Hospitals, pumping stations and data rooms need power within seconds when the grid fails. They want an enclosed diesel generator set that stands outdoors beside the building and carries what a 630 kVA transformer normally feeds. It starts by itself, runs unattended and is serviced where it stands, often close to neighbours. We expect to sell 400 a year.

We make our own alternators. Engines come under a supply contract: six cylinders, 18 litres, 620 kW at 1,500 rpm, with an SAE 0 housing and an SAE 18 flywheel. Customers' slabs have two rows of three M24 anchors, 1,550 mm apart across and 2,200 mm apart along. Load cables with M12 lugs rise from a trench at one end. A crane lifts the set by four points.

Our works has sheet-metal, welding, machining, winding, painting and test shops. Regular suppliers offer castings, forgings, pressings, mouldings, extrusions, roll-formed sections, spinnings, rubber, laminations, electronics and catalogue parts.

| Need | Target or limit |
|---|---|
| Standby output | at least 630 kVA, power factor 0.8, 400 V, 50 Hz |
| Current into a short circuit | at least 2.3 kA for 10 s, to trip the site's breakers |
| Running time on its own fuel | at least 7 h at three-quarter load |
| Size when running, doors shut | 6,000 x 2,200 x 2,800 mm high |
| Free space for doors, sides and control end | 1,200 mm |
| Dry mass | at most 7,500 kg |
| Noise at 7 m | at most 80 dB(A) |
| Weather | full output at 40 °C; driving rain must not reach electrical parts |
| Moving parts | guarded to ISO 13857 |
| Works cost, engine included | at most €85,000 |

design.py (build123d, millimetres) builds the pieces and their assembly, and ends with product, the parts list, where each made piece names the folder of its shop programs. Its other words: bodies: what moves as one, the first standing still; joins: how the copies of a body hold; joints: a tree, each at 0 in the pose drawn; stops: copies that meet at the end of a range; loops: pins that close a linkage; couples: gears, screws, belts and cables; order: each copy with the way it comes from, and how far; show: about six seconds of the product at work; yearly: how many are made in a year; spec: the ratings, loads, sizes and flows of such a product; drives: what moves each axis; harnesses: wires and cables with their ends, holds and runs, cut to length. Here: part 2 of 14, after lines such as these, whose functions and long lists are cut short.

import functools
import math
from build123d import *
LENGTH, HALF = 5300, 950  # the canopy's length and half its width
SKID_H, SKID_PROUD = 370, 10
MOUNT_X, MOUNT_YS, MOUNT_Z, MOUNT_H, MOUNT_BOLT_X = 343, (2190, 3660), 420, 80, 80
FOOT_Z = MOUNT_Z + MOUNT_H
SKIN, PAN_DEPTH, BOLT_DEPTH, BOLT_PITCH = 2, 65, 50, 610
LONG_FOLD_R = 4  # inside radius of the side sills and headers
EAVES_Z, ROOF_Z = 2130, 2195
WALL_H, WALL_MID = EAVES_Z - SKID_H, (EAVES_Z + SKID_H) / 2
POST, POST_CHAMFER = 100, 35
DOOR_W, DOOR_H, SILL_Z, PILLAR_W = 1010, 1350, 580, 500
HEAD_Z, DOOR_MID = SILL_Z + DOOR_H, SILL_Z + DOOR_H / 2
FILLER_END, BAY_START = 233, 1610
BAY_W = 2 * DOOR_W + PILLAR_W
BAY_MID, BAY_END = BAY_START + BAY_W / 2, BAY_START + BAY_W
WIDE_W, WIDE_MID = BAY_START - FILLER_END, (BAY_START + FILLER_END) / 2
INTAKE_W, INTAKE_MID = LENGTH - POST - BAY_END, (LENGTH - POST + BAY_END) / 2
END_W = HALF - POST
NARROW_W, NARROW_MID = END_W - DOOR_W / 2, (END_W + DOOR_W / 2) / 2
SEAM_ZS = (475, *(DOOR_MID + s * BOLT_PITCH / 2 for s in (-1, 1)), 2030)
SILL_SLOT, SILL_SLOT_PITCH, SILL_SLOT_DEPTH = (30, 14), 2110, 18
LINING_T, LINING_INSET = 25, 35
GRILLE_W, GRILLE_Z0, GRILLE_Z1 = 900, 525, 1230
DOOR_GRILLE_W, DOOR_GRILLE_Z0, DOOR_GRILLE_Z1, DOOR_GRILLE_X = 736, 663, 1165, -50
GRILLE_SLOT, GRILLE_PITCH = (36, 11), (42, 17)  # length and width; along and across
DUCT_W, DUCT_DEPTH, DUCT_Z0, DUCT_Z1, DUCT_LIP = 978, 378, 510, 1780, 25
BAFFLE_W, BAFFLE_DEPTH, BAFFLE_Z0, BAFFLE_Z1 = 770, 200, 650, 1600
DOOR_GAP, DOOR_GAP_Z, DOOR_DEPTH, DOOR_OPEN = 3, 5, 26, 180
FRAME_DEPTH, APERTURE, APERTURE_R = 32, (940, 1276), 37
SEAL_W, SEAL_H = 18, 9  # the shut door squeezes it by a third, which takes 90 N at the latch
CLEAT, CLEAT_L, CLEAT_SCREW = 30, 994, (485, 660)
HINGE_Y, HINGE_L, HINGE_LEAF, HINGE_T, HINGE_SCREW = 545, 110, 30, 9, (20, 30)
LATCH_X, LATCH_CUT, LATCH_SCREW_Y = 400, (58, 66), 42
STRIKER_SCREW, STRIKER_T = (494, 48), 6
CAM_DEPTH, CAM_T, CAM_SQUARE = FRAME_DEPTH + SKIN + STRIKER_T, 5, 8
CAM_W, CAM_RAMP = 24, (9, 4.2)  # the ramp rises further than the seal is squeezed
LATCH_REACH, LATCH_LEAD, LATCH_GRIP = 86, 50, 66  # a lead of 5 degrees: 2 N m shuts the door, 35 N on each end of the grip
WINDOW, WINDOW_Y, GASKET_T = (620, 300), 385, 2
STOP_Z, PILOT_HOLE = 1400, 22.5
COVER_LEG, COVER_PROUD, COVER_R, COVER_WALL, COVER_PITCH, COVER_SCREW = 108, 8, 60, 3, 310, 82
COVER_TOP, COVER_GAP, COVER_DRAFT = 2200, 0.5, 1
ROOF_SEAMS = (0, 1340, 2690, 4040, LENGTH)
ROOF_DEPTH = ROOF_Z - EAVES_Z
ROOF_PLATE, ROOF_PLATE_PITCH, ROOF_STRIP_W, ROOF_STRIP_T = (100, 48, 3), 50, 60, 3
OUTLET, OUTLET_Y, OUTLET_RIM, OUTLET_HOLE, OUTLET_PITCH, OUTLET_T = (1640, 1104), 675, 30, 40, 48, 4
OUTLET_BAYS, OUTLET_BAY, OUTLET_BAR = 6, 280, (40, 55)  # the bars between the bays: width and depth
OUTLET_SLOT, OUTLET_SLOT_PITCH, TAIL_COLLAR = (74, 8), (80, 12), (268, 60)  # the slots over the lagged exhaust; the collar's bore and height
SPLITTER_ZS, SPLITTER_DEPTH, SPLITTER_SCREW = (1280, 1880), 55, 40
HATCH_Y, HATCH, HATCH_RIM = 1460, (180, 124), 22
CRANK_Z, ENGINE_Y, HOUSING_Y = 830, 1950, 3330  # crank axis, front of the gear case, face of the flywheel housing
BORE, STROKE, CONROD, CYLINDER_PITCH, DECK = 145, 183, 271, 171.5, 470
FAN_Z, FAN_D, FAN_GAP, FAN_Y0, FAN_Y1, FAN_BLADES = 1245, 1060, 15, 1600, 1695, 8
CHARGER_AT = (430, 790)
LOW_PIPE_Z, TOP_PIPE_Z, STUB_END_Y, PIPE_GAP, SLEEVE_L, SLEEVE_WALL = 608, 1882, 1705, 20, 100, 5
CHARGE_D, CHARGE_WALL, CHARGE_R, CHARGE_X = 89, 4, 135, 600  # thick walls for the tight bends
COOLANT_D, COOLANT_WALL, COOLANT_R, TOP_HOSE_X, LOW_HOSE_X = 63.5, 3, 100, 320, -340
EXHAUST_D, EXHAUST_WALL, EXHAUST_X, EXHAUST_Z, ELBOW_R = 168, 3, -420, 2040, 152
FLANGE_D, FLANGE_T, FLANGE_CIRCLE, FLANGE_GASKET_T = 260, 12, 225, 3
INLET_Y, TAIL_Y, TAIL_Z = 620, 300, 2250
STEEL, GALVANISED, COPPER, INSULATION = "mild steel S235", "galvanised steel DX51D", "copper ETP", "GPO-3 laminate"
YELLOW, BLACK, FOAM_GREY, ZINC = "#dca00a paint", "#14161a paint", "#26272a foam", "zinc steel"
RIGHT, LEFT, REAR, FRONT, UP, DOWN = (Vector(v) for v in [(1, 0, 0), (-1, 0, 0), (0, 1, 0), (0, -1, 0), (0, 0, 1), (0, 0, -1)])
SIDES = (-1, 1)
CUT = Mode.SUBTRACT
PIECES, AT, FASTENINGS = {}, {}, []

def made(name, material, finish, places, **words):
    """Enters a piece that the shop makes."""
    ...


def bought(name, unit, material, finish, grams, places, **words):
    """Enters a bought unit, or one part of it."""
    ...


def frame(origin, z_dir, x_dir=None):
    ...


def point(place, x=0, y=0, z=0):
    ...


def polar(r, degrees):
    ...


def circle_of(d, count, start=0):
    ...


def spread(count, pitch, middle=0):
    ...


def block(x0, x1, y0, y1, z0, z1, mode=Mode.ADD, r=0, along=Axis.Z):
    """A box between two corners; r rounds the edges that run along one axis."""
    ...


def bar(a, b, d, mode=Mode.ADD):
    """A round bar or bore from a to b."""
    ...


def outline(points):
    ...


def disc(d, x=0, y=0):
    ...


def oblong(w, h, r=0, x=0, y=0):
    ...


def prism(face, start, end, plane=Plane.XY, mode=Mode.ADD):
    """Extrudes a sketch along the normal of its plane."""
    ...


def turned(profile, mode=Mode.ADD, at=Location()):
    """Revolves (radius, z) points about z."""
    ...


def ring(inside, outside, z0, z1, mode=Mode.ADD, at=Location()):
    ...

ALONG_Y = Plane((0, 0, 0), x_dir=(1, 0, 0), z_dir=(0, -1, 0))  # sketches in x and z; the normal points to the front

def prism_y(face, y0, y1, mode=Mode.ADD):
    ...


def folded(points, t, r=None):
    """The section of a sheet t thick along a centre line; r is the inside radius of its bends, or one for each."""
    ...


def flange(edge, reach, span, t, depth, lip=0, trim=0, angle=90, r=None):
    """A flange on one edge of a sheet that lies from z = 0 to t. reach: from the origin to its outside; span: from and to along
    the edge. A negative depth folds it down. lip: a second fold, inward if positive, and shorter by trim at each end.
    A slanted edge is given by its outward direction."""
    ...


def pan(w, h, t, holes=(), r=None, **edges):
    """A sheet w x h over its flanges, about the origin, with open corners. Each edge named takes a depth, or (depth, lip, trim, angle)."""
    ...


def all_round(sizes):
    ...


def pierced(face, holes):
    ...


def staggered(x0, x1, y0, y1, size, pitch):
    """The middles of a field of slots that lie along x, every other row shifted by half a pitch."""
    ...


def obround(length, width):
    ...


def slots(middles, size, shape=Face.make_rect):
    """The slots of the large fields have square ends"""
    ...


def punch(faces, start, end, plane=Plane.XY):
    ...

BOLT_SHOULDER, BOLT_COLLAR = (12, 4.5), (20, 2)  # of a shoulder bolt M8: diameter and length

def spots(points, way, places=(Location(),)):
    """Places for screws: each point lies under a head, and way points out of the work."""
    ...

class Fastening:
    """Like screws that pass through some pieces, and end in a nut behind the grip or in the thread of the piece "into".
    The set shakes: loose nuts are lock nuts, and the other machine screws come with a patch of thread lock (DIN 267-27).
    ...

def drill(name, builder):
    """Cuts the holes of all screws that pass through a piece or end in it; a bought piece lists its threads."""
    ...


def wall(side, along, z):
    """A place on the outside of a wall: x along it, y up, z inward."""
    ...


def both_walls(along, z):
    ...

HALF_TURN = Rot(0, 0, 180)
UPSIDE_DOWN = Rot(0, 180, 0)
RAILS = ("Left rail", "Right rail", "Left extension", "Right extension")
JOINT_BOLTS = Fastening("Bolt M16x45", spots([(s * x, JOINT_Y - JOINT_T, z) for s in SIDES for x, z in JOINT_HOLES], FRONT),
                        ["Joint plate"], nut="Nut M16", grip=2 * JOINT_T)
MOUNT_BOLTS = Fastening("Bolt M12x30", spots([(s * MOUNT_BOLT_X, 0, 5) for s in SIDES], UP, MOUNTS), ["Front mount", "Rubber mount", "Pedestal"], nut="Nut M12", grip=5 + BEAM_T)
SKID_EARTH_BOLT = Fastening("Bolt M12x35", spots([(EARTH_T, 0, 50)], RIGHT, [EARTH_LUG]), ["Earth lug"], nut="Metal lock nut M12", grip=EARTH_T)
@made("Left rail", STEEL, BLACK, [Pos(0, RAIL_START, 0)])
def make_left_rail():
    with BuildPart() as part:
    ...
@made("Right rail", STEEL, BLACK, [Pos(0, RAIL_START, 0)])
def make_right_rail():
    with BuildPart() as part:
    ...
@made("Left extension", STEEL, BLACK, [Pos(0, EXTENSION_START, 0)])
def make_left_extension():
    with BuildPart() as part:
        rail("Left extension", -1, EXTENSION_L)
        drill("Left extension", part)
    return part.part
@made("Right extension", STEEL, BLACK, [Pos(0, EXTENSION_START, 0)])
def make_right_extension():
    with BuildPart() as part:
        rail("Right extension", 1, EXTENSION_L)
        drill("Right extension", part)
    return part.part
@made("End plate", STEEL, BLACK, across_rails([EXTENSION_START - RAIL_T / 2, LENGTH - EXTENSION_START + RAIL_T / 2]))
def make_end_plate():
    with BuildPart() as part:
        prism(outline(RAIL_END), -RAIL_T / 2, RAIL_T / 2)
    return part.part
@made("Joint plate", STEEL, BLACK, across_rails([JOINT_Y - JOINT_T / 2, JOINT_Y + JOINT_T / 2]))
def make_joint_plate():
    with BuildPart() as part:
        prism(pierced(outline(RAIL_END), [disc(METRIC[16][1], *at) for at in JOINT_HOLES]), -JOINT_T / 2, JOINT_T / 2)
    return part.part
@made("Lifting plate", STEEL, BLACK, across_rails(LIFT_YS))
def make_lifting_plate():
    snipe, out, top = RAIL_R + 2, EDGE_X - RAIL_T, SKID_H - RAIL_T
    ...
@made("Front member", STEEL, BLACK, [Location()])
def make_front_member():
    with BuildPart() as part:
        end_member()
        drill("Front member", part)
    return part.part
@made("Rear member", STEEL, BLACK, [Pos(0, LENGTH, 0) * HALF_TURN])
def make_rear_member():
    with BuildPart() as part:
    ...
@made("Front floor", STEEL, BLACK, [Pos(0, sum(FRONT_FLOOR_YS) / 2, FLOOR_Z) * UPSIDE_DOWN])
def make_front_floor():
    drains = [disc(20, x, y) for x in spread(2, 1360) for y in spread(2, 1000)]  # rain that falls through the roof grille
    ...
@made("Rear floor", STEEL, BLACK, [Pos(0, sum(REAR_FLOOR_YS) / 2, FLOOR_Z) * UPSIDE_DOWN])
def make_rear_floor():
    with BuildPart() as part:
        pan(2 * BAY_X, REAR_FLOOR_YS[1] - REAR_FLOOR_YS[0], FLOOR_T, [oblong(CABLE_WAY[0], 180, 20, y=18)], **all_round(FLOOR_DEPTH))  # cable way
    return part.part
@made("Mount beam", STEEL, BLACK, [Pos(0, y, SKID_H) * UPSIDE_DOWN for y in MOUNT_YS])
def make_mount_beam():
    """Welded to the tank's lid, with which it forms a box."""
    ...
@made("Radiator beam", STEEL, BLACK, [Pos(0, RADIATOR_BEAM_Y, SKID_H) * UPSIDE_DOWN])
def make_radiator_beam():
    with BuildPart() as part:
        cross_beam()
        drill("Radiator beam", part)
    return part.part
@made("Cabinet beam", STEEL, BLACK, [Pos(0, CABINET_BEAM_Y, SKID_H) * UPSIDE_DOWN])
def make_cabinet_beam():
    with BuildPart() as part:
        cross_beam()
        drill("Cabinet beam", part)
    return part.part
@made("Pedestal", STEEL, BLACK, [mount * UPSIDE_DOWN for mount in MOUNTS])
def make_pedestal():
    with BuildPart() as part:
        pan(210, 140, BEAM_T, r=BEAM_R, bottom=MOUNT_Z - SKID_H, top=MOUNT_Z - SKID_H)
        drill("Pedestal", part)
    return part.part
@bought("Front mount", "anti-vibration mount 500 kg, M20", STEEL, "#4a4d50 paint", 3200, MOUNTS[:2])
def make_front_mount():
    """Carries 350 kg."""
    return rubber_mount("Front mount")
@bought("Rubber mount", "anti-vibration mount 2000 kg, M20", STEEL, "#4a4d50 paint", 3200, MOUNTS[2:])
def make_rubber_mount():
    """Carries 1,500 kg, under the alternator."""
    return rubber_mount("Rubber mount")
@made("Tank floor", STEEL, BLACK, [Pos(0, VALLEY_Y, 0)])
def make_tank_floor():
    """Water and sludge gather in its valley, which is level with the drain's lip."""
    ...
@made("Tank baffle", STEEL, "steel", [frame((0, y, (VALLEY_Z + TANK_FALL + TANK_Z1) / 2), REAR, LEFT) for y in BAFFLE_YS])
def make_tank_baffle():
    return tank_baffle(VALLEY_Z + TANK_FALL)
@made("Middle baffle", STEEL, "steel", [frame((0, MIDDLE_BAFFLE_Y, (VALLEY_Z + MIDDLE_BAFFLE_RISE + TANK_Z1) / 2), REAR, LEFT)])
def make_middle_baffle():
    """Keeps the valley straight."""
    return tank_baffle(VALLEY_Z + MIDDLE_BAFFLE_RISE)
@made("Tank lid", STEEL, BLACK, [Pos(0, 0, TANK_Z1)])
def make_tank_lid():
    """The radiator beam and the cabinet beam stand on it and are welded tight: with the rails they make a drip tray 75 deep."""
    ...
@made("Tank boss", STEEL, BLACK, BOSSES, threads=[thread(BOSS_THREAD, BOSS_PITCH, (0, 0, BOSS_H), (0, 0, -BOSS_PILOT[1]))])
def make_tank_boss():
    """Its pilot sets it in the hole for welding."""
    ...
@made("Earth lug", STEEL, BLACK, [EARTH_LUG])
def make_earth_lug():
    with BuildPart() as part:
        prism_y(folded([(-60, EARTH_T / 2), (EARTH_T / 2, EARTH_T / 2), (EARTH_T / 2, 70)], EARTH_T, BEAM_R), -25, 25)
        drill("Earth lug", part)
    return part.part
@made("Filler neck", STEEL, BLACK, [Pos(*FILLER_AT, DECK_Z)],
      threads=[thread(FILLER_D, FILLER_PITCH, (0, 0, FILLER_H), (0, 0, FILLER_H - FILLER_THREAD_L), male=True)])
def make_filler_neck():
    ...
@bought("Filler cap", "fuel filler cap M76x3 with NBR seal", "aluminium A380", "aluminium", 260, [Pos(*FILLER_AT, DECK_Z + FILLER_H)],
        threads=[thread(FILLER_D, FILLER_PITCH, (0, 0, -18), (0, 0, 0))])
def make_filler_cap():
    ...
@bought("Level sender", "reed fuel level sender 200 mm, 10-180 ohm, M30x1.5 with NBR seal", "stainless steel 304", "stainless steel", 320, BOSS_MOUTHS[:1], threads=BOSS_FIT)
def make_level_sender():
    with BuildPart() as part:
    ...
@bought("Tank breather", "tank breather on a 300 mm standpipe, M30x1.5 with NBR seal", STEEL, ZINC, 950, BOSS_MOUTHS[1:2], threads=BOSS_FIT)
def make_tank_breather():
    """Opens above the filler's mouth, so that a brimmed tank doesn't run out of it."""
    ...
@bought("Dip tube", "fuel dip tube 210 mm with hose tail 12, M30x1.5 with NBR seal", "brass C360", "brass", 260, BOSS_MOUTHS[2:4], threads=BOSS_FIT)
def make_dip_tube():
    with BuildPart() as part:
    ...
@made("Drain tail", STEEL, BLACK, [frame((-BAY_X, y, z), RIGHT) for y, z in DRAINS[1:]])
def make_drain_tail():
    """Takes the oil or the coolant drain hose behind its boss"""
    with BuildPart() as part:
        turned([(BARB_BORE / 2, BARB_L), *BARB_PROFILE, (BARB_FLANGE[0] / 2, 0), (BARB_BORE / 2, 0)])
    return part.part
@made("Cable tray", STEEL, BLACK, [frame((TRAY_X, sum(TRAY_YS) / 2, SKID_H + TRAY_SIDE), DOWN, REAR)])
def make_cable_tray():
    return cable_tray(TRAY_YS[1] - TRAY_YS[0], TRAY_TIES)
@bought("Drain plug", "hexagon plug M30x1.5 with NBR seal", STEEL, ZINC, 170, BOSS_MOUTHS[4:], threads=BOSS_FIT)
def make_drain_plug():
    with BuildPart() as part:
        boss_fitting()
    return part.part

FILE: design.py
# =====================================================================================================================
# Canopy
# =====================================================================================================================
WIDE_PANELS, INTAKE_PANELS = ("Left wide panel", "Right wide panel"), ("Left intake panel", "Right intake panel")  # handed by their hinge holes
PANELS = ("Filler panel", *WIDE_PANELS, *INTAKE_PANELS, "Side sill", "Pillar", "Side header", "Front panel", "Rear panel", "Stop panel", "Rear sill", "Rear header")
WALLS = (*PANELS, "Corner post", "Door frame")
WIDE_PLACES, INTAKE_PLACES = both_walls(WIDE_MID, WALL_MID), both_walls(INTAKE_MID, WALL_MID)
ROOFS = ("Outlet roof", "Hatch roof", "Middle roof", "Rear roof")
CORNERS = [Pos(x, y, 0) * Rot(0, 0, 90 * k) for k, (x, y) in enumerate([(-HALF, 0), (HALF, 0), (HALF, LENGTH), (-HALF, LENGTH)])]
DOOR_YS = (BAY_START + DOOR_W / 2, BAY_END - DOOR_W / 2)
# Each door's place has its hinges toward -x and its latch toward +x.
DOORS = {"left engine door": wall("left", DOOR_YS[0], DOOR_MID), "right engine door": wall("right", DOOR_YS[0], DOOR_MID) * HALF_TURN,
         "left grille door": wall("left", DOOR_YS[1], DOOR_MID) * HALF_TURN, "right grille door": wall("right", DOOR_YS[1], DOOR_MID),
         "control door": wall("rear", 0, DOOR_MID)}
DOORWAYS = list(DOORS.values())
LEAVES = ("Engine door", "Left grille door", "Right grille door", "Control door")
HINGES = [door * Pos(-DOOR_W / 2, s * HINGE_Y, -HINGE_T) for door in DOORWAYS for s in SIDES]
LATCHES = [door * Pos(LATCH_X, 0, 0) for door in DOORWAYS]
COVER_ZS = [COVER_TOP - COVER_PITCH * k for k in range(6, 0, -1)]

# Flange bolts
BOLT_X, PLAIN_SEAM_ZS = HALF - BOLT_DEPTH, spread(3, BOLT_PITCH, WALL_MID)
EDGE_YS = [y for count, middle in ((3, WIDE_MID), (4, BAY_MID), (2, INTAKE_MID)) for y in spread(count, BOLT_PITCH, middle)]
EDGE_XS = [s * x for s in SIDES for x in (END_W - NARROW_MID, NARROW_MID)]
EDGE_SPOTS = [(s * BOLT_X, y) for s in SIDES for y in EDGE_YS] + [(x, y) for y in (BOLT_DEPTH, LENGTH - BOLT_DEPTH) for x in EDGE_XS]
FOOT_BOLTS = Fastening("Bolt M8x16", spots([(x, y, SKID_H + SKIN) for x, y in EDGE_SPOTS], UP), WALLS, RAILS + ("Front member", "Rear member"))
EAVES_BOLTS = Fastening("Bolt M8x16", spots([(x, y, EAVES_Z - SKIN) for x, y in EDGE_SPOTS], DOWN), WALLS + ROOFS, nut="Nut M8", grip=2 * SKIN)
SIDE_SEAMS = [(POST, REAR, PLAIN_SEAM_ZS), (FILLER_END, REAR, PLAIN_SEAM_ZS), (BAY_START, REAR, SEAM_ZS), (BAY_MID - PILLAR_W / 2, FRONT, SEAM_ZS[1:3]),
              (BAY_MID + PILLAR_W / 2, REAR, SEAM_ZS[1:3]), (BAY_END, FRONT, SEAM_ZS), (LENGTH - POST, FRONT, PLAIN_SEAM_ZS)]
END_SEAMS = [(-END_W, BOLT_DEPTH, RIGHT), (0, BOLT_DEPTH, RIGHT), (END_W, BOLT_DEPTH, LEFT)]
END_SEAMS += [(s * x, LENGTH - BOLT_DEPTH, LEFT * s) for s in SIDES for x in (DOOR_W / 2, END_W)]
SEAM_BOLTS = Fastening(
    "Bolt M8x16",
    [frame(Vector(s * BOLT_X, y, z) + way * SKIN, way) for s in SIDES for y, way, zs in SIDE_SEAMS for z in zs]
    + [frame(Vector(x, y, z) + way * SKIN, way) for x, y, way in END_SEAMS for z in (SEAM_ZS if abs(x) == DOOR_W / 2 else PLAIN_SEAM_ZS)]
    + [frame(Vector(s * BOLT_X, BAY_MID, z) + way * SKIN, way) for s in SIDES for z, way in ((SILL_Z, UP), (HEAD_Z, DOWN))],
    WALLS, nut="Nut M8", grip=2 * SKIN)
ROOF_BOLTS = Fastening("Bolt M8x16", spots([(x, y - SKIN, ROOF_Z - 45) for y in ROOF_SEAMS[1:-1] for x in spread(3, BOLT_PITCH)], FRONT), ROOFS, nut="Nut M8", grip=2 * SKIN)
ROOF_PLATES = [place for y in ROOF_SEAMS[1:-1] for place in both_walls(y, EAVES_Z + 30)]
PLATE_SCREWS = Fastening("Cover screw 5.5x13", spots([(x, 0, -ROOF_PLATE[2]) for x in spread(2, ROOF_PLATE_PITCH)], DOWN, ROOF_PLATES),
                         ["Roof joint plate"], ROOFS, finish="blackened steel")
HATCH_SCREWS = Fastening("Tapping screw 4.8x13", spots([(x, y, ROOF_Z + SKIN) for x in spread(2, HATCH[0] + HATCH_RIM) for y in spread(2, HATCH[1] - 20, HATCH_Y)], UP),
                         ["Hatch cover"], ["Hatch roof"])
OUTLET_BAY_XS, OUTLET_BAR_XS = spread(OUTLET_BAYS, OUTLET_BAY), spread(OUTLET_BAYS - 1, OUTLET_BAY)
OUTLET_SCREWS = Fastening("Tapping screw 5.5x19", spots([(x, y, ROOF_Z + OUTLET_T) for x in OUTLET_BAR_XS + spread(2, OUTLET[0] + OUTLET_RIM) for y in spread(2, 660, OUTLET_Y)], UP),
                          ["Outlet grille"], ["Outlet roof", "Outlet bar"])
SPLITTER, SPLITTER_W, SPLITTER_H = frame((0, WIDE_MID - SPLITTER_SCREW, sum(SPLITTER_ZS) / 2), REAR, LEFT), 2 * (HALF - SKIN - LINING_T), SPLITTER_ZS[1] - SPLITTER_ZS[0]
SPLITTER_SCREWS = Fastening("Tapping screw 5.5x13", [SPLITTER * frame((s * (SPLITTER_W / 2 - SKIN), y, SPLITTER_SCREW), LEFT * s) for s in SIDES for y in spread(2, SPLITTER_H - 100)],
                            ["Outlet splitter"], ["Panel stiffener"])
BOND_BOLTS = Fastening("Bolt M6x16", spots([(x, 0, 0) for x in spread(2, INTAKE_W - 60)], DOWN, both_walls(INTAKE_MID, 480)), INTAKE_PANELS, nut="Nut M6", grip=SKIN)
FRAME_SCREWS = Fastening("Tapping screw 4.8x13", spots([(a * CLEAT_SCREW[0], b * CLEAT_SCREW[1], FRAME_DEPTH) for a in SIDES for b in SIDES], DOWN, DOORWAYS),
                         ["Door frame"], ["Frame cleat"])
STRIKER_SCREWS = Fastening("Pan screw M5x8", spots([(STRIKER_SCREW[0], s * STRIKER_SCREW[1], FRAME_DEPTH) for s in SIDES], DOWN, DOORWAYS),
                           ["Door frame"], ["Striker"], finish="blackened steel")
FIXED_LEAF_SCREWS = Fastening("Countersunk screw M6x16", spots([(-HINGE_SCREW[0], s * HINGE_SCREW[1], 0) for s in SIDES], DOWN, HINGES), ["Hinge fixed leaf"],
                              PANELS, nut="Clinch nut M6", grip=HINGE_T + SKIN, finish="blackened steel")
DOOR_LEAF_SCREWS = Fastening("Countersunk screw M6x16", spots([(HINGE_SCREW[0], s * HINGE_SCREW[1], 0) for s in SIDES], DOWN, HINGES), ["Hinge door leaf"],
                             LEAVES, nut="Clinch nut M6", grip=HINGE_T + SKIN)
LATCH_SCREWS = Fastening("Pan screw M5x8", spots([(0, s * LATCH_SCREW_Y, SKIN) for s in SIDES], UP, LATCHES), LEAVES, ["Latch body"], grip=SKIN)
CAM_SCREWS = Fastening("Bolt M6x16", spots([(0, 0, CAM_DEPTH + CAM_T)], UP, LATCHES), [], ["Latch handle"], grip=0.3)
COVER_SCREWS = Fastening("Cover screw 5.5x13", [corner * frame(Vector(*at, z + COVER_PITCH / 2), way) for corner in CORNERS for z in COVER_ZS
                                                for at, way in (((COVER_SCREW, -COVER_WALL), FRONT), ((-COVER_WALL, COVER_SCREW), LEFT))],
                         [], ["Corner post"])


def wall_pan(name, w, h, holes=(), depth=PAN_DEPTH, r=SKIN):
    """A wall panel: one pan, bolted to its neighbours through its flanges."""
    with BuildPart() as part:
        pan(w, h, SKIN, holes, r, **all_round(depth))
        drill(name, part)
    return part.part


def lining(w, h, holes=()):
    """Acoustic foam, glued into a pan."""
    with BuildPart() as part:
        prism(oblong(w, h), 0, LINING_T)
        if holes:
            punch(holes, 0, LINING_T)
    return part.part


def inside(places, x=0, y=0):
    return [place * Pos(x, y, SKIN) for place in places]


def grille(w, y0, y1, x=0):
    return slots(staggered(x - w / 2, x + w / 2, y0, y1, GRILLE_SLOT, GRILLE_PITCH), GRILLE_SLOT)


@made("Corner post", GALVANISED, YELLOW, [corner * Pos(0, 0, SKID_H) for corner in CORNERS])
def make_corner_post():
    mid, end = SKIN / 2, POST - SKIN / 2
    with BuildPart() as part:
        prism(folded([(end, PAN_DEPTH), (end, mid), (POST_CHAMFER, mid), (mid, POST_CHAMFER), (mid, end), (PAN_DEPTH, end)], SKIN), 0, ROOF_Z - SKID_H)
        drill("Corner post", part)
    return part.part


@made("Filler panel", GALVANISED, YELLOW, both_walls((POST + FILLER_END) / 2, WALL_MID))
def make_filler_panel():
    return wall_pan("Filler panel", FILLER_END - POST, WALL_H)


@made("Left wide panel", GALVANISED, YELLOW, WIDE_PLACES[:1])
def make_left_wide_panel():
    return wall_pan("Left wide panel", WIDE_W, WALL_H)


@made("Right wide panel", GALVANISED, YELLOW, WIDE_PLACES[1:])
def make_right_wide_panel():
    return wall_pan("Right wide panel", WIDE_W, WALL_H)


STIFFENER_W = 90


@made("Panel stiffener", GALVANISED, YELLOW, [place * Pos(0, 0, SKIN + LINING_T) * UPSIDE_DOWN for place in WIDE_PLACES])
def make_panel_stiffener():
    hat = (LINING_T, -22)
    with BuildPart() as part:
        pan(STIFFENER_W - 40, WALL_H - 2 * LINING_INSET, SKIN, left=hat, right=hat)
        drill("Panel stiffener", part)
    return part.part


WIDE_LINING_W = (WIDE_W - STIFFENER_W) / 2 - LINING_INSET - 2


@made("Wide lining", "foam", FOAM_GREY, [p for s in SIDES for p in inside(WIDE_PLACES, s * ((STIFFENER_W + WIDE_LINING_W) / 2 + 2))])
def make_wide_lining():
    return lining(WIDE_LINING_W, WALL_H - 2 * LINING_INSET)


@made("Outlet splitter", GALVANISED, YELLOW, [SPLITTER])
def make_outlet_splitter():
    """Turns the air from the upper half of the radiator toward the roof, screens the outlet from the fan's noise, and ties the two walls."""
    return wall_pan("Outlet splitter", SPLITTER_W, SPLITTER_H, depth=SPLITTER_DEPTH)


@made("Splitter lining", "foam", FOAM_GREY, inside([SPLITTER]))
def make_splitter_lining():
    return lining(SPLITTER_W - 20, SPLITTER_H - 20)


def intake_panel(name):
    return wall_pan(name, INTAKE_W, WALL_H, grille(GRILLE_W, GRILLE_Z0 - WALL_MID, GRILLE_Z1 - WALL_MID))


@made("Left intake panel", GALVANISED, YELLOW, INTAKE_PLACES[:1])
def make_left_intake_panel():
    return intake_panel("Left intake panel")


@made("Right intake panel", GALVANISED, YELLOW, INTAKE_PLACES[1:])
def make_right_intake_panel():
    return intake_panel("Right intake panel")


INTAKE_LINING_ZS = (GRILLE_Z1 + 20, EAVES_Z - LINING_INSET)


@made("Intake lining", "foam", FOAM_GREY, inside(both_walls(INTAKE_MID, sum(INTAKE_LINING_ZS) / 2)))
def make_intake_lining():
    return lining(DUCT_W - 2 * DUCT_LIP - 10, INTAKE_LINING_ZS[1] - INTAKE_LINING_ZS[0])


@made("Intake duct", GALVANISED, YELLOW, [place * Pos(0, 0, DUCT_DEPTH) * UPSIDE_DOWN for place in both_walls(INTAKE_MID, (DUCT_Z0 + DUCT_Z1) / 2)])
def make_intake_duct():
    """Air comes in low through the grille and leaves by the open top, so that no noise has a straight way out."""
    side = (DUCT_DEPTH - SKIN, DUCT_LIP)
    with BuildPart() as part:
        pan(DUCT_W, DUCT_Z1 - DUCT_Z0, SKIN, left=side, right=side, bottom=DUCT_DEPTH - 3 * SKIN)
    return part.part


@made("Duct lining", "foam", FOAM_GREY, inside(AT["Intake duct"]))
def make_duct_lining():
    return lining(DUCT_W - 2 * DUCT_LIP - 10, DUCT_Z1 - DUCT_Z0 - 20)


@made("Side sill", GALVANISED, YELLOW, both_walls(BAY_MID, (SKID_H + SILL_Z) / 2))
def make_side_sill():
    """Its top flange has a slot under each door."""
    high = SILL_Z - SKID_H
    with BuildPart() as part:
        pan(BAY_W, high, SKIN, r=LONG_FOLD_R, **all_round(PAN_DEPTH))
        for x in spread(2, SILL_SLOT_PITCH):
            prism_y(Pos(x, SILL_SLOT_DEPTH) * obround(*SILL_SLOT), high / 2 - SKIN, high / 2, CUT)
        drill("Side sill", part)
    return part.part


@made("Side header", GALVANISED, YELLOW, both_walls(BAY_MID, (HEAD_Z + EAVES_Z) / 2))
def make_side_header():
    return wall_pan("Side header", BAY_W, EAVES_Z - HEAD_Z, r=LONG_FOLD_R)


@made("Beam lining", "foam", FOAM_GREY, inside(AT["Side sill"] + AT["Side header"]))
def make_beam_lining():
    return lining(BAY_W - 2 * LINING_INSET, EAVES_Z - HEAD_Z - 40)


@made("Pillar", GALVANISED, YELLOW, both_walls(BAY_MID, DOOR_MID))
def make_pillar():
    return wall_pan("Pillar", PILLAR_W, DOOR_H)


@made("Pillar lining", "foam", FOAM_GREY, inside(AT["Pillar"]))
def make_pillar_lining():
    return lining(PILLAR_W - 2 * LINING_INSET, DOOR_H - 2 * LINING_INSET)


@made("Front panel", GALVANISED, YELLOW, [wall("front", s * END_W / 2, WALL_MID) for s in SIDES])
def make_front_panel():
    return wall_pan("Front panel", END_W, WALL_H)


@made("Front lining", "foam", FOAM_GREY, inside(AT["Front panel"]))
def make_front_lining():
    return lining(END_W - 2 * LINING_INSET, WALL_H - 2 * LINING_INSET)


@made("Rear panel", GALVANISED, YELLOW, [wall("rear", -NARROW_MID, WALL_MID)])
def make_rear_panel():
    return wall_pan("Rear panel", NARROW_W, WALL_H)


@made("Stop panel", GALVANISED, YELLOW, [wall("rear", NARROW_MID, WALL_MID)])
def make_stop_panel():
    return wall_pan("Stop panel", NARROW_W, WALL_H, [disc(PILOT_HOLE, 0, STOP_Z - WALL_MID)])


@made("Rear lining", "foam", FOAM_GREY, inside(AT["Rear panel"] + AT["Stop panel"]))
def make_rear_lining():
    return lining(NARROW_W - 2 * LINING_INSET, WALL_H - 2 * LINING_INSET, [disc(70, 0, STOP_Z - WALL_MID)])


@made("Rear sill", GALVANISED, YELLOW, [wall("rear", 0, (SKID_H + SILL_Z) / 2)])
def make_rear_sill():
    return wall_pan("Rear sill", DOOR_W, SILL_Z - SKID_H)


@made("Rear header", GALVANISED, YELLOW, [wall("rear", 0, (HEAD_Z + EAVES_Z) / 2)])
def make_rear_header():
    return wall_pan("Rear header", DOOR_W, EAVES_Z - HEAD_Z)


# ---- Doors
@made("Door frame", GALVANISED, YELLOW, [door * Pos(0, 0, FRAME_DEPTH) for door in DOORWAYS])
def make_door_frame():
    with BuildPart() as part:
        pan(DOOR_W, DOOR_H, SKIN, [oblong(*APERTURE, APERTURE_R)], left=PAN_DEPTH - FRAME_DEPTH, right=PAN_DEPTH - FRAME_DEPTH)
        drill("Door frame", part)
    return part.part


@made("Frame cleat", GALVANISED, YELLOW, [door * turn * Pos(0, (DOOR_H - CLEAT) / 2, FRAME_DEPTH + SKIN) for door in DOORWAYS for turn in (Location(), HALF_TURN)])
def make_frame_cleat():
    with BuildPart() as part:
        pan(CLEAT_L, CLEAT, SKIN, top=CLEAT)
        drill("Frame cleat", part)
    return part.part


@bought("Door seal", "soft sponge bulb seal 18 x 9, 40 N/m squeezed by a third, self-adhesive", "foam", "black rubber", 420, AT["Door frame"])
def make_door_seal():
    with BuildPart() as part:
        prism(pierced(oblong(APERTURE[0] + 2 * SEAL_W, APERTURE[1] + 2 * SEAL_W, APERTURE_R + SEAL_W), [oblong(*APERTURE, APERTURE_R)]), -SEAL_H, 0)
        chamfer(part.edges().group_by(Axis.Z)[0], 3)
    return part.part


@made("Striker", STEEL, ZINC, [door * Pos(APERTURE[0] / 2, 0, FRAME_DEPTH + SKIN) for door in DOORWAYS])
def make_striker():
    with BuildPart() as part:
        prism(oblong(30, 120, 3, x=15), 0, STRIKER_T)
        drill("Striker", part)
    return part.part


LEAF = (DOOR_W - 2 * DOOR_GAP, DOOR_H - 2 * DOOR_GAP_Z)


def door_leaf(name, holes=()):
    return wall_pan(name, *LEAF, [oblong(*LATCH_CUT, 4, LATCH_X), *holes], DOOR_DEPTH)


@made("Door rim", GALVANISED, YELLOW, [door * Pos(0, 0, DOOR_DEPTH - SKIN) for door in DOORWAYS])
def make_door_rim():
    """Boxes the door's edge, and gives the seal an unbroken land."""
    with BuildPart() as part:  # welded in, since no punch gets under four return lips
        prism(pierced(oblong(LEAF[0] - 2 * SKIN, LEAF[1] - 2 * SKIN), [oblong(*APERTURE, APERTURE_R)]), 0, SKIN)
    return part.part


def door_grille(up):
    return grille(DOOR_GRILLE_W, *sorted(up * (z - DOOR_MID) for z in (DOOR_GRILLE_Z0, DOOR_GRILLE_Z1)), DOOR_GRILLE_X)


@made("Engine door", GALVANISED, YELLOW, DOORWAYS[:2])
def make_engine_door():
    return door_leaf("Engine door")


@made("Left grille door", GALVANISED, YELLOW, DOORWAYS[2:3])
def make_left_grille_door():
    return door_leaf("Left grille door", door_grille(-1))


@made("Right grille door", GALVANISED, YELLOW, DOORWAYS[3:4])
def make_right_grille_door():
    return door_leaf("Right grille door", door_grille(1))


@made("Control door", GALVANISED, YELLOW, DOORWAYS[4:])
def make_control_door():
    return door_leaf("Control door", [oblong(*WINDOW, 25, y=WINDOW_Y)])


DOOR_LINING = (DOOR_W - 90, DOOR_H - 100)
LATCH_RELIEF = oblong(140, 130, x=LATCH_X + 20)
GRILLE_MIDS = [wall(side, DOOR_YS[1] - DOOR_GRILLE_X, 0) for side in ("left", "right")]
GRILLE_LINING_ZS = (DOOR_GRILLE_Z1 + 20, DOOR_MID + DOOR_LINING[1] / 2)


@made("Door lining", "foam", FOAM_GREY, inside(DOORWAYS[:2]))
def make_door_lining():
    return lining(*DOOR_LINING, [LATCH_RELIEF])


@made("Control door lining", "foam", FOAM_GREY, inside(DOORWAYS[4:]))
def make_control_door_lining():
    return lining(*DOOR_LINING, [LATCH_RELIEF, oblong(WINDOW[0] + 50, WINDOW[1] + 50, 10, y=WINDOW_Y)])


@made("Grille door lining", "foam", FOAM_GREY, inside(GRILLE_MIDS, y=sum(GRILLE_LINING_ZS) / 2))
def make_grille_door_lining():
    return lining(BAFFLE_W - 14, GRILLE_LINING_ZS[1] - GRILLE_LINING_ZS[0])


@made("Door baffle", GALVANISED, YELLOW, [place * Pos(0, (BAFFLE_Z0 + BAFFLE_Z1) / 2, BAFFLE_DEPTH) * UPSIDE_DOWN for place in GRILLE_MIDS])
def make_door_baffle():
    side = (BAFFLE_DEPTH - SKIN, -18)
    with BuildPart() as part:
        pan(BAFFLE_W, BAFFLE_Z1 - BAFFLE_Z0, SKIN, left=side, right=side, bottom=BAFFLE_DEPTH - SKIN)
    return part.part


@made("Window gasket", "rubber EPDM", "black rubber", inside(DOORWAYS[4:], y=WINDOW_Y))
def make_window_gasket():
    with BuildPart() as part:
        prism(pierced(oblong(WINDOW[0] + 40, WINDOW[1] + 40, 10), [oblong(WINDOW[0] - 6, WINDOW[1] - 6, 22)]), 0, GASKET_T)
    return part.part


@bought("Window pane", "toughened glass 650 x 330 x 4", "glass", "clear", 2140, inside(AT["Window gasket"]))
def make_window_pane():
    with BuildPart() as part:
        prism(oblong(WINDOW[0] + 30, WINDOW[1] + 30, 8), 0, 4)
    return part.part


HINGE_UNIT, LATCH_UNIT = "surface hinge 110 x 60, 180 degrees", "compression latch with T-handle and key lock"
KNUCKLE_D, KNUCKLE_L = 16, 40


def hinge_leaf(side):
    block(side * (KNUCKLE_D / 2 + 0.5), side * HINGE_LEAF, -HINGE_L / 2, HINGE_L / 2, 0, HINGE_T, r=6)


def knuckle(side, y0, y1):
    bar((0, y0, 0), (0, y1, 0), KNUCKLE_D)
    block(0, side * 16, y0, y1, 0, KNUCKLE_D / 2 - 1)


@bought("Hinge fixed leaf", HINGE_UNIT, "zinc", "black paint", 260, HINGES)
def make_hinge_fixed_leaf():
    with BuildPart() as part:
        hinge_leaf(-1)
        knuckle(-1, -HINGE_L / 2, -KNUCKLE_L / 2 - 0.2)
        knuckle(-1, KNUCKLE_L / 2 + 0.2, HINGE_L / 2)
        bar((0, -KNUCKLE_L, 0), (0, KNUCKLE_L, 0), 8)
        drill("Hinge fixed leaf", part)
    return part.part


@bought("Hinge door leaf", HINGE_UNIT, "zinc", "black paint", 180, HINGES)
def make_hinge_door_leaf():
    with BuildPart() as part:
        hinge_leaf(1)
        knuckle(1, -KNUCKLE_L / 2, KNUCKLE_L / 2)
        bar((0, -KNUCKLE_L, 0), (0, KNUCKLE_L, 0), 8.1, CUT)
        drill("Hinge door leaf", part)
    return part.part


@bought("Latch body", LATCH_UNIT, "zinc", "black paint", 330, LATCHES)
def make_latch_body():
    with BuildPart() as part:
        prism(oblong(78, 100, 14), -9, 0)
        chamfer(part.edges().group_by(Axis.Z)[0], 2)
        prism(oblong(LATCH_CUT[0] - 1, LATCH_CUT[1] - 1, 4), 0, 20)
        prism(disc(24), 20, CAM_DEPTH - 0.2)
        prism(disc(LATCH_GRIP + 4), -9, -2, mode=CUT)
        prism(disc(52), -9, 14, mode=CUT)
        prism(disc(12.1), 14, 50, mode=CUT)
        drill("Latch body", part)
    return part.part


@bought("Latch handle", LATCH_UNIT, "zinc", "black paint", 190, LATCHES)
def make_latch_handle():
    with BuildPart() as part:
        prism(disc(22), -11, 13.8)
        prism(oblong(12, 48, 5), -11, 4)
        prism(oblong(12, LATCH_GRIP, 5), -11, -2.5)
        prism(oblong(2, 9), -11, -6, mode=CUT)  # keyhole
        prism(disc(12), 13.8, CAM_DEPTH)
        prism(oblong(CAM_SQUARE, CAM_SQUARE), CAM_DEPTH, CAM_DEPTH + CAM_T - 0.3)
        drill("Latch handle", part)
    return part.part


def cam(reach, lead):
    """The ramp on its leading side draws the door shut."""
    run, rise = CAM_RAMP
    land = CAM_W / 2 - run
    with BuildPart() as part:
        prism(outline([(0, -CAM_W / 2), (reach / 3, -CAM_W / 2), (reach * 2 / 3, -lead), (reach, -lead), (reach, CAM_W / 2), (0, CAM_W / 2)]), 0, CAM_T)
        prism(disc(CAM_W), 0, CAM_T)
        prism(disc(2 * reach), 0, CAM_T, mode=Mode.INTERSECT)
        prism(oblong(CAM_SQUARE + 0.2, CAM_SQUARE + 0.2), 0, CAM_T, mode=CUT)
        for s, edge in zip(SIDES, (lead, CAM_W / 2)):
            prism(outline([(s * land, 0), (s * edge, 0), (s * edge, rise)]), reach / 3, reach, Plane.YZ, CUT)
        prism_y(outline([(reach - run, 0), (reach, 0), (reach, rise)]), -reach, reach, CUT)
    return part.part


@bought("Latch cam", "latch cam 86 mm with long ramp, square 8", STEEL, ZINC, 95, [latch * Pos(0, 0, CAM_DEPTH) for latch in LATCHES])
def make_latch_cam():
    return cam(LATCH_REACH, LATCH_LEAD)


# ---- Corner covers: x across the corner, y up, z out along its diagonal, which is the way the mould opens
ON_DIAGONAL, SLANT = frame((0, 0, 0), LEFT + FRONT, RIGHT + FRONT), math.sqrt(0.5)
COVER_HALF, COVER_FLAT, COVER_SLOPE = COVER_LEG * SLANT, (POST_CHAMFER - 1) * SLANT, math.tan(math.radians(COVER_DRAFT))
POST_FACE = [(x, -abs(x)) for x in (-COVER_HALF, -COVER_FLAT, COVER_FLAT, COVER_HALF)]
COVER_ENDS = {"Corner foot": (SKID_H - COVER_ZS[0], COVER_PITCH - COVER_GAP), "Corner cover": (0, COVER_PITCH - COVER_GAP), "Corner cap": (0, COVER_PITCH)}

POCKET_X, POCKET_D, COVER_HOLE = (COVER_SCREW + (COVER_WALL + COVER_PROUD) / 2) * SLANT, 13, 6.6


def on_corners(zs):
    return [corner * Pos(0, 0, z) * ON_DIAGONAL for corner in CORNERS for z in zs]


def past_end(y, side):
    """All that lies past the drafted end of a cover."""
    lean = [(y - side * COVER_SLOPE * (z + COVER_HALF), z) for z in (-200, 50)]
    return Solid.extrude(Plane.YZ.offset(-200) * outline(lean + [(y + side * 100, 50), (y + side * 100, -200)]), RIGHT * 400)


def cover_body(name, inset=0):
    """A cover as a solid that stands on the post, or what lies so far within its skin."""
    half, peak, ends = COVER_HALF - inset, (COVER_PROUD - inset) / SLANT, COVER_ENDS[name]
    shoulder = (half - COVER_SLOPE * (peak + COVER_HALF)) / (1 - COVER_SLOPE)
    right = [(shoulder, peak - shoulder), (half + 20 * COVER_SLOPE, -COVER_HALF - 20)]
    section = outline([(0, peak), *right, *((-x, z) for x, z in right[::-1])])
    section = section.fillet_2d(COVER_PROUD - inset, section.vertices().group_by(Axis.Y)[1])
    with BuildPart() as body:
        prism_y(section.fillet_2d(COVER_R - inset, section.vertices().group_by(Axis.Y)[-1]), ends[0] - 5, ends[1] + 5)
        add([past_end(y - s * inset, s) for y, s in zip(ends, SIDES)], mode=CUT)
        rims = [edge for k in (0, -1) for edge in body.faces().sort_by(Axis.Y)[k].edges().sort_by(Axis.Z)[1:]]
        if inset:
            chamfer(rims, 0.6)
        else:
            fillet(rims, COVER_WALL + 1)
        prism_y(outline([(-100, -100), *POST_FACE[1:3], (100, -100)]), -50, COVER_PITCH + 50, CUT)
    return body.part


def cover_pins(x, d, taper):
    """Drafted rounds along the pull, at both screws; d is their size at the screws' seats."""
    flare = taper * COVER_SLOPE * 40
    return [Pos(s * x, COVER_PITCH / 2, -x - 35) * Solid.make_cone(d / 2 - flare, d / 2 + flare, 80) for s in SIDES]


def cover_hollow(name):
    """The room behind a cover, which the mould's core forms."""
    with BuildPart() as hollow:
        add(cover_body(name, COVER_WALL))
        add(cover_pins(POCKET_X, POCKET_D + 2 * COVER_WALL, -1), mode=CUT)
    return hollow.part


def corner_cover(name):
    """A moulded shell, open toward the post. Each screw sits on the slanted floor of a pocket, so that the mould needs no slide."""
    add(cover_body(name))
    add(cover_hollow(name), mode=CUT)
    seat = COVER_WALL / SLANT
    floor = Solid.extrude(ALONG_Y * outline([(-150, seat - 150), (0, seat), (150, seat - 150)]), REAR * COVER_PITCH)
    add([pocket.cut(floor) for pocket in cover_pins(POCKET_X, POCKET_D, 1)], mode=CUT)
    add(cover_pins((COVER_SCREW + COVER_WALL / 2) * SLANT, COVER_HOLE, 1), mode=CUT)


@made("Corner foot", "PP", "#17181a plastic", on_corners(COVER_ZS[:1]))
def make_corner_foot():
    with BuildPart() as part:
        corner_cover("Corner foot")
    return part.part


@made("Corner cover", "PP", "#17181a plastic", on_corners(COVER_ZS[1:-1]))
def make_corner_cover():
    with BuildPart() as part:
        corner_cover("Corner cover")
    return part.part


CAP_LID = [*POST_FACE, (3, 3 - 2 * COVER_HALF), (-3, 3 - 2 * COVER_HALF)]


@made("Corner cap", "PP", "#17181a plastic", on_corners(COVER_ZS[-1:]))
def make_corner_cap():
    """Its lid closes the top of the post."""
    with BuildPart() as part:
        prism_y(outline(CAP_LID), COVER_PITCH - 10, COVER_PITCH + 10)
        add(past_end(COVER_PITCH - COVER_WALL, 1), mode=Mode.INTERSECT)
        add(past_end(COVER_PITCH, 1), mode=CUT)
        corner_cover("Corner cap")
    return part.part


# ---- Roof: each pan lies upside down, about the middle of its length
ROOF_SPANS = list(zip(ROOF_SEAMS, ROOF_SEAMS[1:]))
ROOF_PLACES = [Pos(0, (a + b) / 2, ROOF_Z) * UPSIDE_DOWN for a, b in ROOF_SPANS]


def on_roof(index, x, y):
    """A point of the plan in the coordinates of one roof pan."""
    return -x, y - sum(ROOF_SPANS[index]) / 2


def roof_pan(index, end=0, holes=()):
    """end: -1 or 1 where the pan closes the front or the rear, with notches for the corner posts."""
    half, bend = (ROOF_SPANS[index][1] - ROOF_SPANS[index][0]) / 2, 2 * SKIN
    ys = [s * (half - (POST if s == end else bend)) for s in SIDES]
    with BuildPart() as part:
        for edge in ("left", "right"):
            flange(edge, HALF, ys, SKIN, ROOF_DEPTH, PAN_DEPTH)
        for s, edge in zip(SIDES, ("bottom", "top")):
            if s == end:
                flange(edge, half, (-END_W, END_W), SKIN, ROOF_DEPTH, PAN_DEPTH)
            else:
                flange(edge, half, (bend - HALF, HALF - bend), SKIN, ROOF_DEPTH - 5)
        right = [(HALF - bend, y) for y in ys]
        if end:
            notch = [(END_W, end * (half - POST)), (END_W, end * (half - bend))]
            right = right + notch if end > 0 else notch[::-1] + right
        prism(pierced(outline(right + [(-x, y) for x, y in right[::-1]]), holes), 0, SKIN)
        drill(ROOFS[index], part)
    return part.part


@made("Outlet roof", GALVANISED, YELLOW, ROOF_PLACES[:1])
def make_outlet_roof():
    return roof_pan(0, -1, [oblong(OUTLET_BAY - OUTLET_BAR[0], OUTLET[1], 10, *on_roof(0, x, OUTLET_Y)) for x in OUTLET_BAY_XS])


OUTLET_END, OUTLET_BAR_Z = OUTLET_Y + OUTLET[1] / 2, ROOF_Z - SKIN - OUTLET_BAR[1] / 2


def roof_channel(length):
    """Its top flange is stitch welded under the roof's skin, and stops short of the roof's bends; its web is welded at both ends."""
    width, depth = OUTLET_BAR
    pan(length, depth, SKIN, bottom=width / 2, top=width)
    for s in SIDES:
        block(s * (length / 2 - 2 * SKIN), s * length / 2, depth / 2 - 3 * SKIN, depth / 2, 0, width, CUT)


@made("Outlet bar", GALVANISED, YELLOW, [frame((x - OUTLET_BAR[0] / 2, (SKIN + OUTLET_END) / 2, OUTLET_BAR_Z), RIGHT, REAR) for x in OUTLET_BAR_XS])
def make_outlet_bar():
    """With its strip of the roof it bears a foot of 1 kN at 90 MPa. Its front end is cut back below, so that it swings in."""
    length, (width, depth) = OUTLET_END - SKIN, OUTLET_BAR
    with BuildPart() as part:
        roof_channel(length)
        prism(outline([(-length / 2, depth / 2 - 3 * SKIN), (-length / 2, -depth / 2), (3 - length / 2, -depth / 2)]), 0, width, mode=CUT)
        drill("Outlet bar", part)
    return part.part


@made("Outlet trimmer", GALVANISED, YELLOW, [frame((0, OUTLET_END, OUTLET_BAR_Z), REAR, LEFT)])
def make_outlet_trimmer():
    """Carries the bars' rear ends, ahead of the bulkhead."""
    with BuildPart() as part:
        roof_channel(2 * (HALF - SKIN))
    return part.part


@made("Outlet grille", "structural steel S355", YELLOW, [Pos(0, OUTLET_Y, ROOF_Z)])
def make_outlet_grille():
    """The cooling air leaves upward through it. It spans 240 from bar to bar, and bears a knee or a foot.
    The three bays on the exhaust's side have narrow slots, which keep fingers off the hot lagging."""
    tail = (EXHAUST_X, TAIL_Y - OUTLET_Y - 7)

    def field(bays, pitch):
        xs = [x for bay in bays for x in spread((OUTLET_BAY - OUTLET_BAR[0]) // pitch[0], pitch[0], bay)]
        return [(x, y) for x in xs for y in spread(OUTLET[1] // pitch[1], pitch[1]) if max(abs(x - tail[0]), abs(y - tail[1])) > 155]

    holes = slots(field(OUTLET_BAY_XS[:3], OUTLET_SLOT_PITCH), OUTLET_SLOT)
    holes += slots(field(OUTLET_BAY_XS[3:], (OUTLET_PITCH, OUTLET_PITCH)), (OUTLET_HOLE, OUTLET_HOLE))
    with BuildPart() as part:
        sheet = oblong(OUTLET[0] + 2 * OUTLET_RIM, OUTLET[1] + 2 * OUTLET_RIM, 50)
        prism(pierced(sheet, holes + [oblong(236, 250, 100, *tail)]), 0, OUTLET_T)
        drill("Outlet grille", part)
    return part.part


@made("Tail collar", STEEL, YELLOW, [Pos(EXHAUST_X, TAIL_Y, ROOF_Z + OUTLET_T)])
def make_tail_collar():
    """Stands off round the bare end of the tail pipe. The flap's arm swings in its notch."""
    bore, high = TAIL_COLLAR
    with BuildPart() as part:
        ring(bore, bore + 2 * SKIN, 0, high)
        vents(bore / 2 + SKIN, SKIN, -60, 240, 6, high - 6)
        block(-12, 12, -bore, 0, 0, high, CUT)
    return part.part


@made("Hatch roof", GALVANISED, YELLOW, ROOF_PLACES[1:2])
def make_hatch_roof():
    return roof_pan(1, holes=[oblong(*HATCH, 15, *on_roof(1, 0, HATCH_Y))])


@made("Middle roof", GALVANISED, YELLOW, ROOF_PLACES[2:3])
def make_middle_roof():
    return roof_pan(2)


@made("Rear roof", GALVANISED, YELLOW, ROOF_PLACES[3:])
def make_rear_roof():
    return roof_pan(3, 1)


ROOF_LINING = (2 * (HALF - POST) - 20, 1130)


@made("Roof lining", "foam", FOAM_GREY, inside(ROOF_PLACES[2:]))
def make_roof_lining():
    return lining(*ROOF_LINING)


@bought("Roof wool slab", "stone wool slab 25 mm, 100 kg/m3, faced with black glass cloth, for 650 C, cut to size", "mineral wool", "#26272a fabric", 5200,
        inside(ROOF_PLACES[1:2], y=90))
def make_roof_wool_slab():
    """Lines the roof over the exhaust, where foam would burn. Its adhesive lies on the cold side."""
    return lining(*ROOF_LINING)


@made("Hatch cover", GALVANISED, YELLOW, [Pos(0, HATCH_Y, ROOF_Z)])
def make_hatch_cover():
    with BuildPart() as part:
        prism(oblong(HATCH[0] + 2 * HATCH_RIM, HATCH[1] + 2 * HATCH_RIM, 10), 0, SKIN)
        drill("Hatch cover", part)
    return part.part


@made("Roof joint strip", GALVANISED, YELLOW, [Pos(0, y, ROOF_Z) for y in ROOF_SEAMS[1:-1]])
def make_roof_joint_strip():
    with BuildPart() as part:
        prism(oblong(2 * HALF - 4, ROOF_STRIP_W, 5), 0, ROOF_STRIP_T)
    return part.part


@made("Roof joint plate", GALVANISED, "#e8c070 paint", ROOF_PLATES)
def make_roof_joint_plate():
    with BuildPart() as part:
        prism(oblong(*ROOF_PLATE[:2], 5), -ROOF_PLATE[2], 0)
        drill("Roof joint plate", part)
    return part.part


# =====================================================================================================================
# Engine: one bought unit. Its parts are drawn from the crank axis at the front of the gear case.
# =====================================================================================================================
ENGINE_UNIT = "diesel engine 18.1 L, six cylinders, turbocharged, 620 kW, 3950 Nm at 1500 rpm, with 24 V starter, start relay (coil 3 A, contacts 200 A), speed sensor and governor"
ENGINE = Pos(0, ENGINE_Y, CRANK_Z)
SHAFT = frame((0, HOUSING_Y, CRANK_Z), REAR, LEFT)  # z along the shaft, y up
ENGINE_L = HOUSING_Y - ENGINE_Y
GEAR_CASE_L, BLOCK_END, SKIRT, HEAD_TOP, HEAD_X, LOOM_Z = 100, 1210, -125, 695, 170, 715
CYLINDER_YS = spread(6, CYLINDER_PITCH, (GEAR_CASE_L + BLOCK_END) / 2)
THROWS = [polar(STROKE / 2, angle) for angle in (60, 180, 300, 300, 180, 60)]  # x and z of the crank pins; firing order 1-5-3-6-2-4
PIN_ZS = [z + math.sqrt(CONROD**2 - x**2) for x, z in THROWS]
JOURNAL_D, CRANK_PIN_D, CRANK_PIN_L, CHEEK_T, WRIST_D, CRANK_NOSE = 120, 97, 56, 36, 60, -50

# The ways of the pipes, from the cooling pack to the engine
PIPE_START = STUB_END_Y + PIPE_GAP
HOT_WAY = [Vector(CHARGE_X, PIPE_START, TOP_PIPE_Z), Vector(CHARGE_X, 2030, TOP_PIPE_Z), Vector(-80, 2790, TOP_PIPE_Z)]
COLD_WAY = [Vector(CHARGE_X, PIPE_START, LOW_PIPE_Z), Vector(CHARGE_X, 2215, LOW_PIPE_Z), Vector(CHARGE_X, 2215, 1000), Vector(455, 2450, 1230)]
TOP_WAY = [Vector(TOP_HOSE_X, PIPE_START, TOP_PIPE_Z), Vector(TOP_HOSE_X, 1900, TOP_PIPE_Z), Vector(-230, 2150, TOP_PIPE_Z), Vector(-230, 2150, 1680)]
LOW_WAY = [Vector(LOW_HOSE_X, PIPE_START, LOW_PIPE_Z), Vector(LOW_HOSE_X, 2040, LOW_PIPE_Z), Vector(LOW_HOSE_X, 2040, 840)]
TURBO_INLET_Y = 3060
FEED_TAIL, RETURN_TAIL = Vector(365, 700, -60), Vector(400, 140, -85)  # where the fuel hoses go on, in the engine's coordinates
LOOM_BARS = [Vector(262, y, z) for y, z in ((2270, 905), (2560, 950))]  # the engine loom is tied to these
STARTER_BAR = Vector(395, 2850, 715)
CABLE_BARS = {"plus": (Vector(450, 2890, 750), UP, LEFT * 90), "minus": (Vector(300, 2860, 610), REAR, UP * 90)}  # for the battery cables: place, run and post
HOUSING_BARS, LOOM_BAR_D = [Vector(385, 3215, 1050), Vector(385, 3235, 670)], 8


def onward(way):
    return (way[-1] - way[-2]).normalized()


def beyond(way, length):
    """A point on the engine's stub, so far past its mouth, in the engine's coordinates."""
    return way[-1] + onward(way) * (PIPE_GAP + length) - ENGINE.position


BEAD_WIRE, BEAD_BACK, HUMP_H = 2, 8, 5  # a hose bead's height and its distance from the pipe's end; the hump of a charge sleeve
PIPE_BOSS_D, PIPE_BOSS_L, SPARE_BOSS_X = 22, 20, 205
PIPE_STRAP_R, PIPE_STRAP_XS, PIPE_STRAP_W, PIPE_STRAP_T = CHARGE_D / 2 + PIPE_BOSS_L, spread(2, 170), 25, 4
STRAP_EYE, STRAP_TRAVEL = BOLT_SHOULDER[0] + 1, 5
# The middles of the charge pipes' sleeves at the cooler, hot and cold: x toward the pipe, z toward the strap
COOLER_JOINTS = [frame(way[0] + FRONT * PIPE_GAP / 2, side, REAR) for way, side in ((HOT_WAY, UP), (COLD_WAY, RIGHT))]


def stub_bead(mouth, inward, d):
    """The hose bead on the stub of a bought unit."""
    r, w = d / 2, BEAD_WIRE
    turned([(r - 1, BEAD_BACK - w), (r + w, BEAD_BACK - w / 2), (r + w, BEAD_BACK + w / 2), (r - 1, BEAD_BACK + w)], at=frame(mouth, inward))


def strap_boss(middle, unit):
    """The boss on a bought unit's stub that takes a pipe's strap."""
    bar(*(point(middle, PIPE_STRAP_XS[0], 0, z) - unit.position for z in (0, PIPE_STRAP_R)), PIPE_BOSS_D)


FAN_AXIS = frame((0, ENGINE_Y, FAN_Z), FRONT, RIGHT)  # z forward from the gear case
CRANK_AXIS = frame((0, ENGINE_Y + CRANK_NOSE, CRANK_Z), FRONT, RIGHT)
CHARGER_AXIS = frame((CHARGER_AT[0], ENGINE_Y, CHARGER_AT[1]), FRONT, RIGHT)
ENGINE_FEET = [Pos(0, MOUNT_YS[0], FOOT_Z) * turn for turn in (HALF_TURN, Location())]
EXHAUST_FLANGE_HOLES = circle_of(FLANGE_CIRCLE, 8, 22.5)
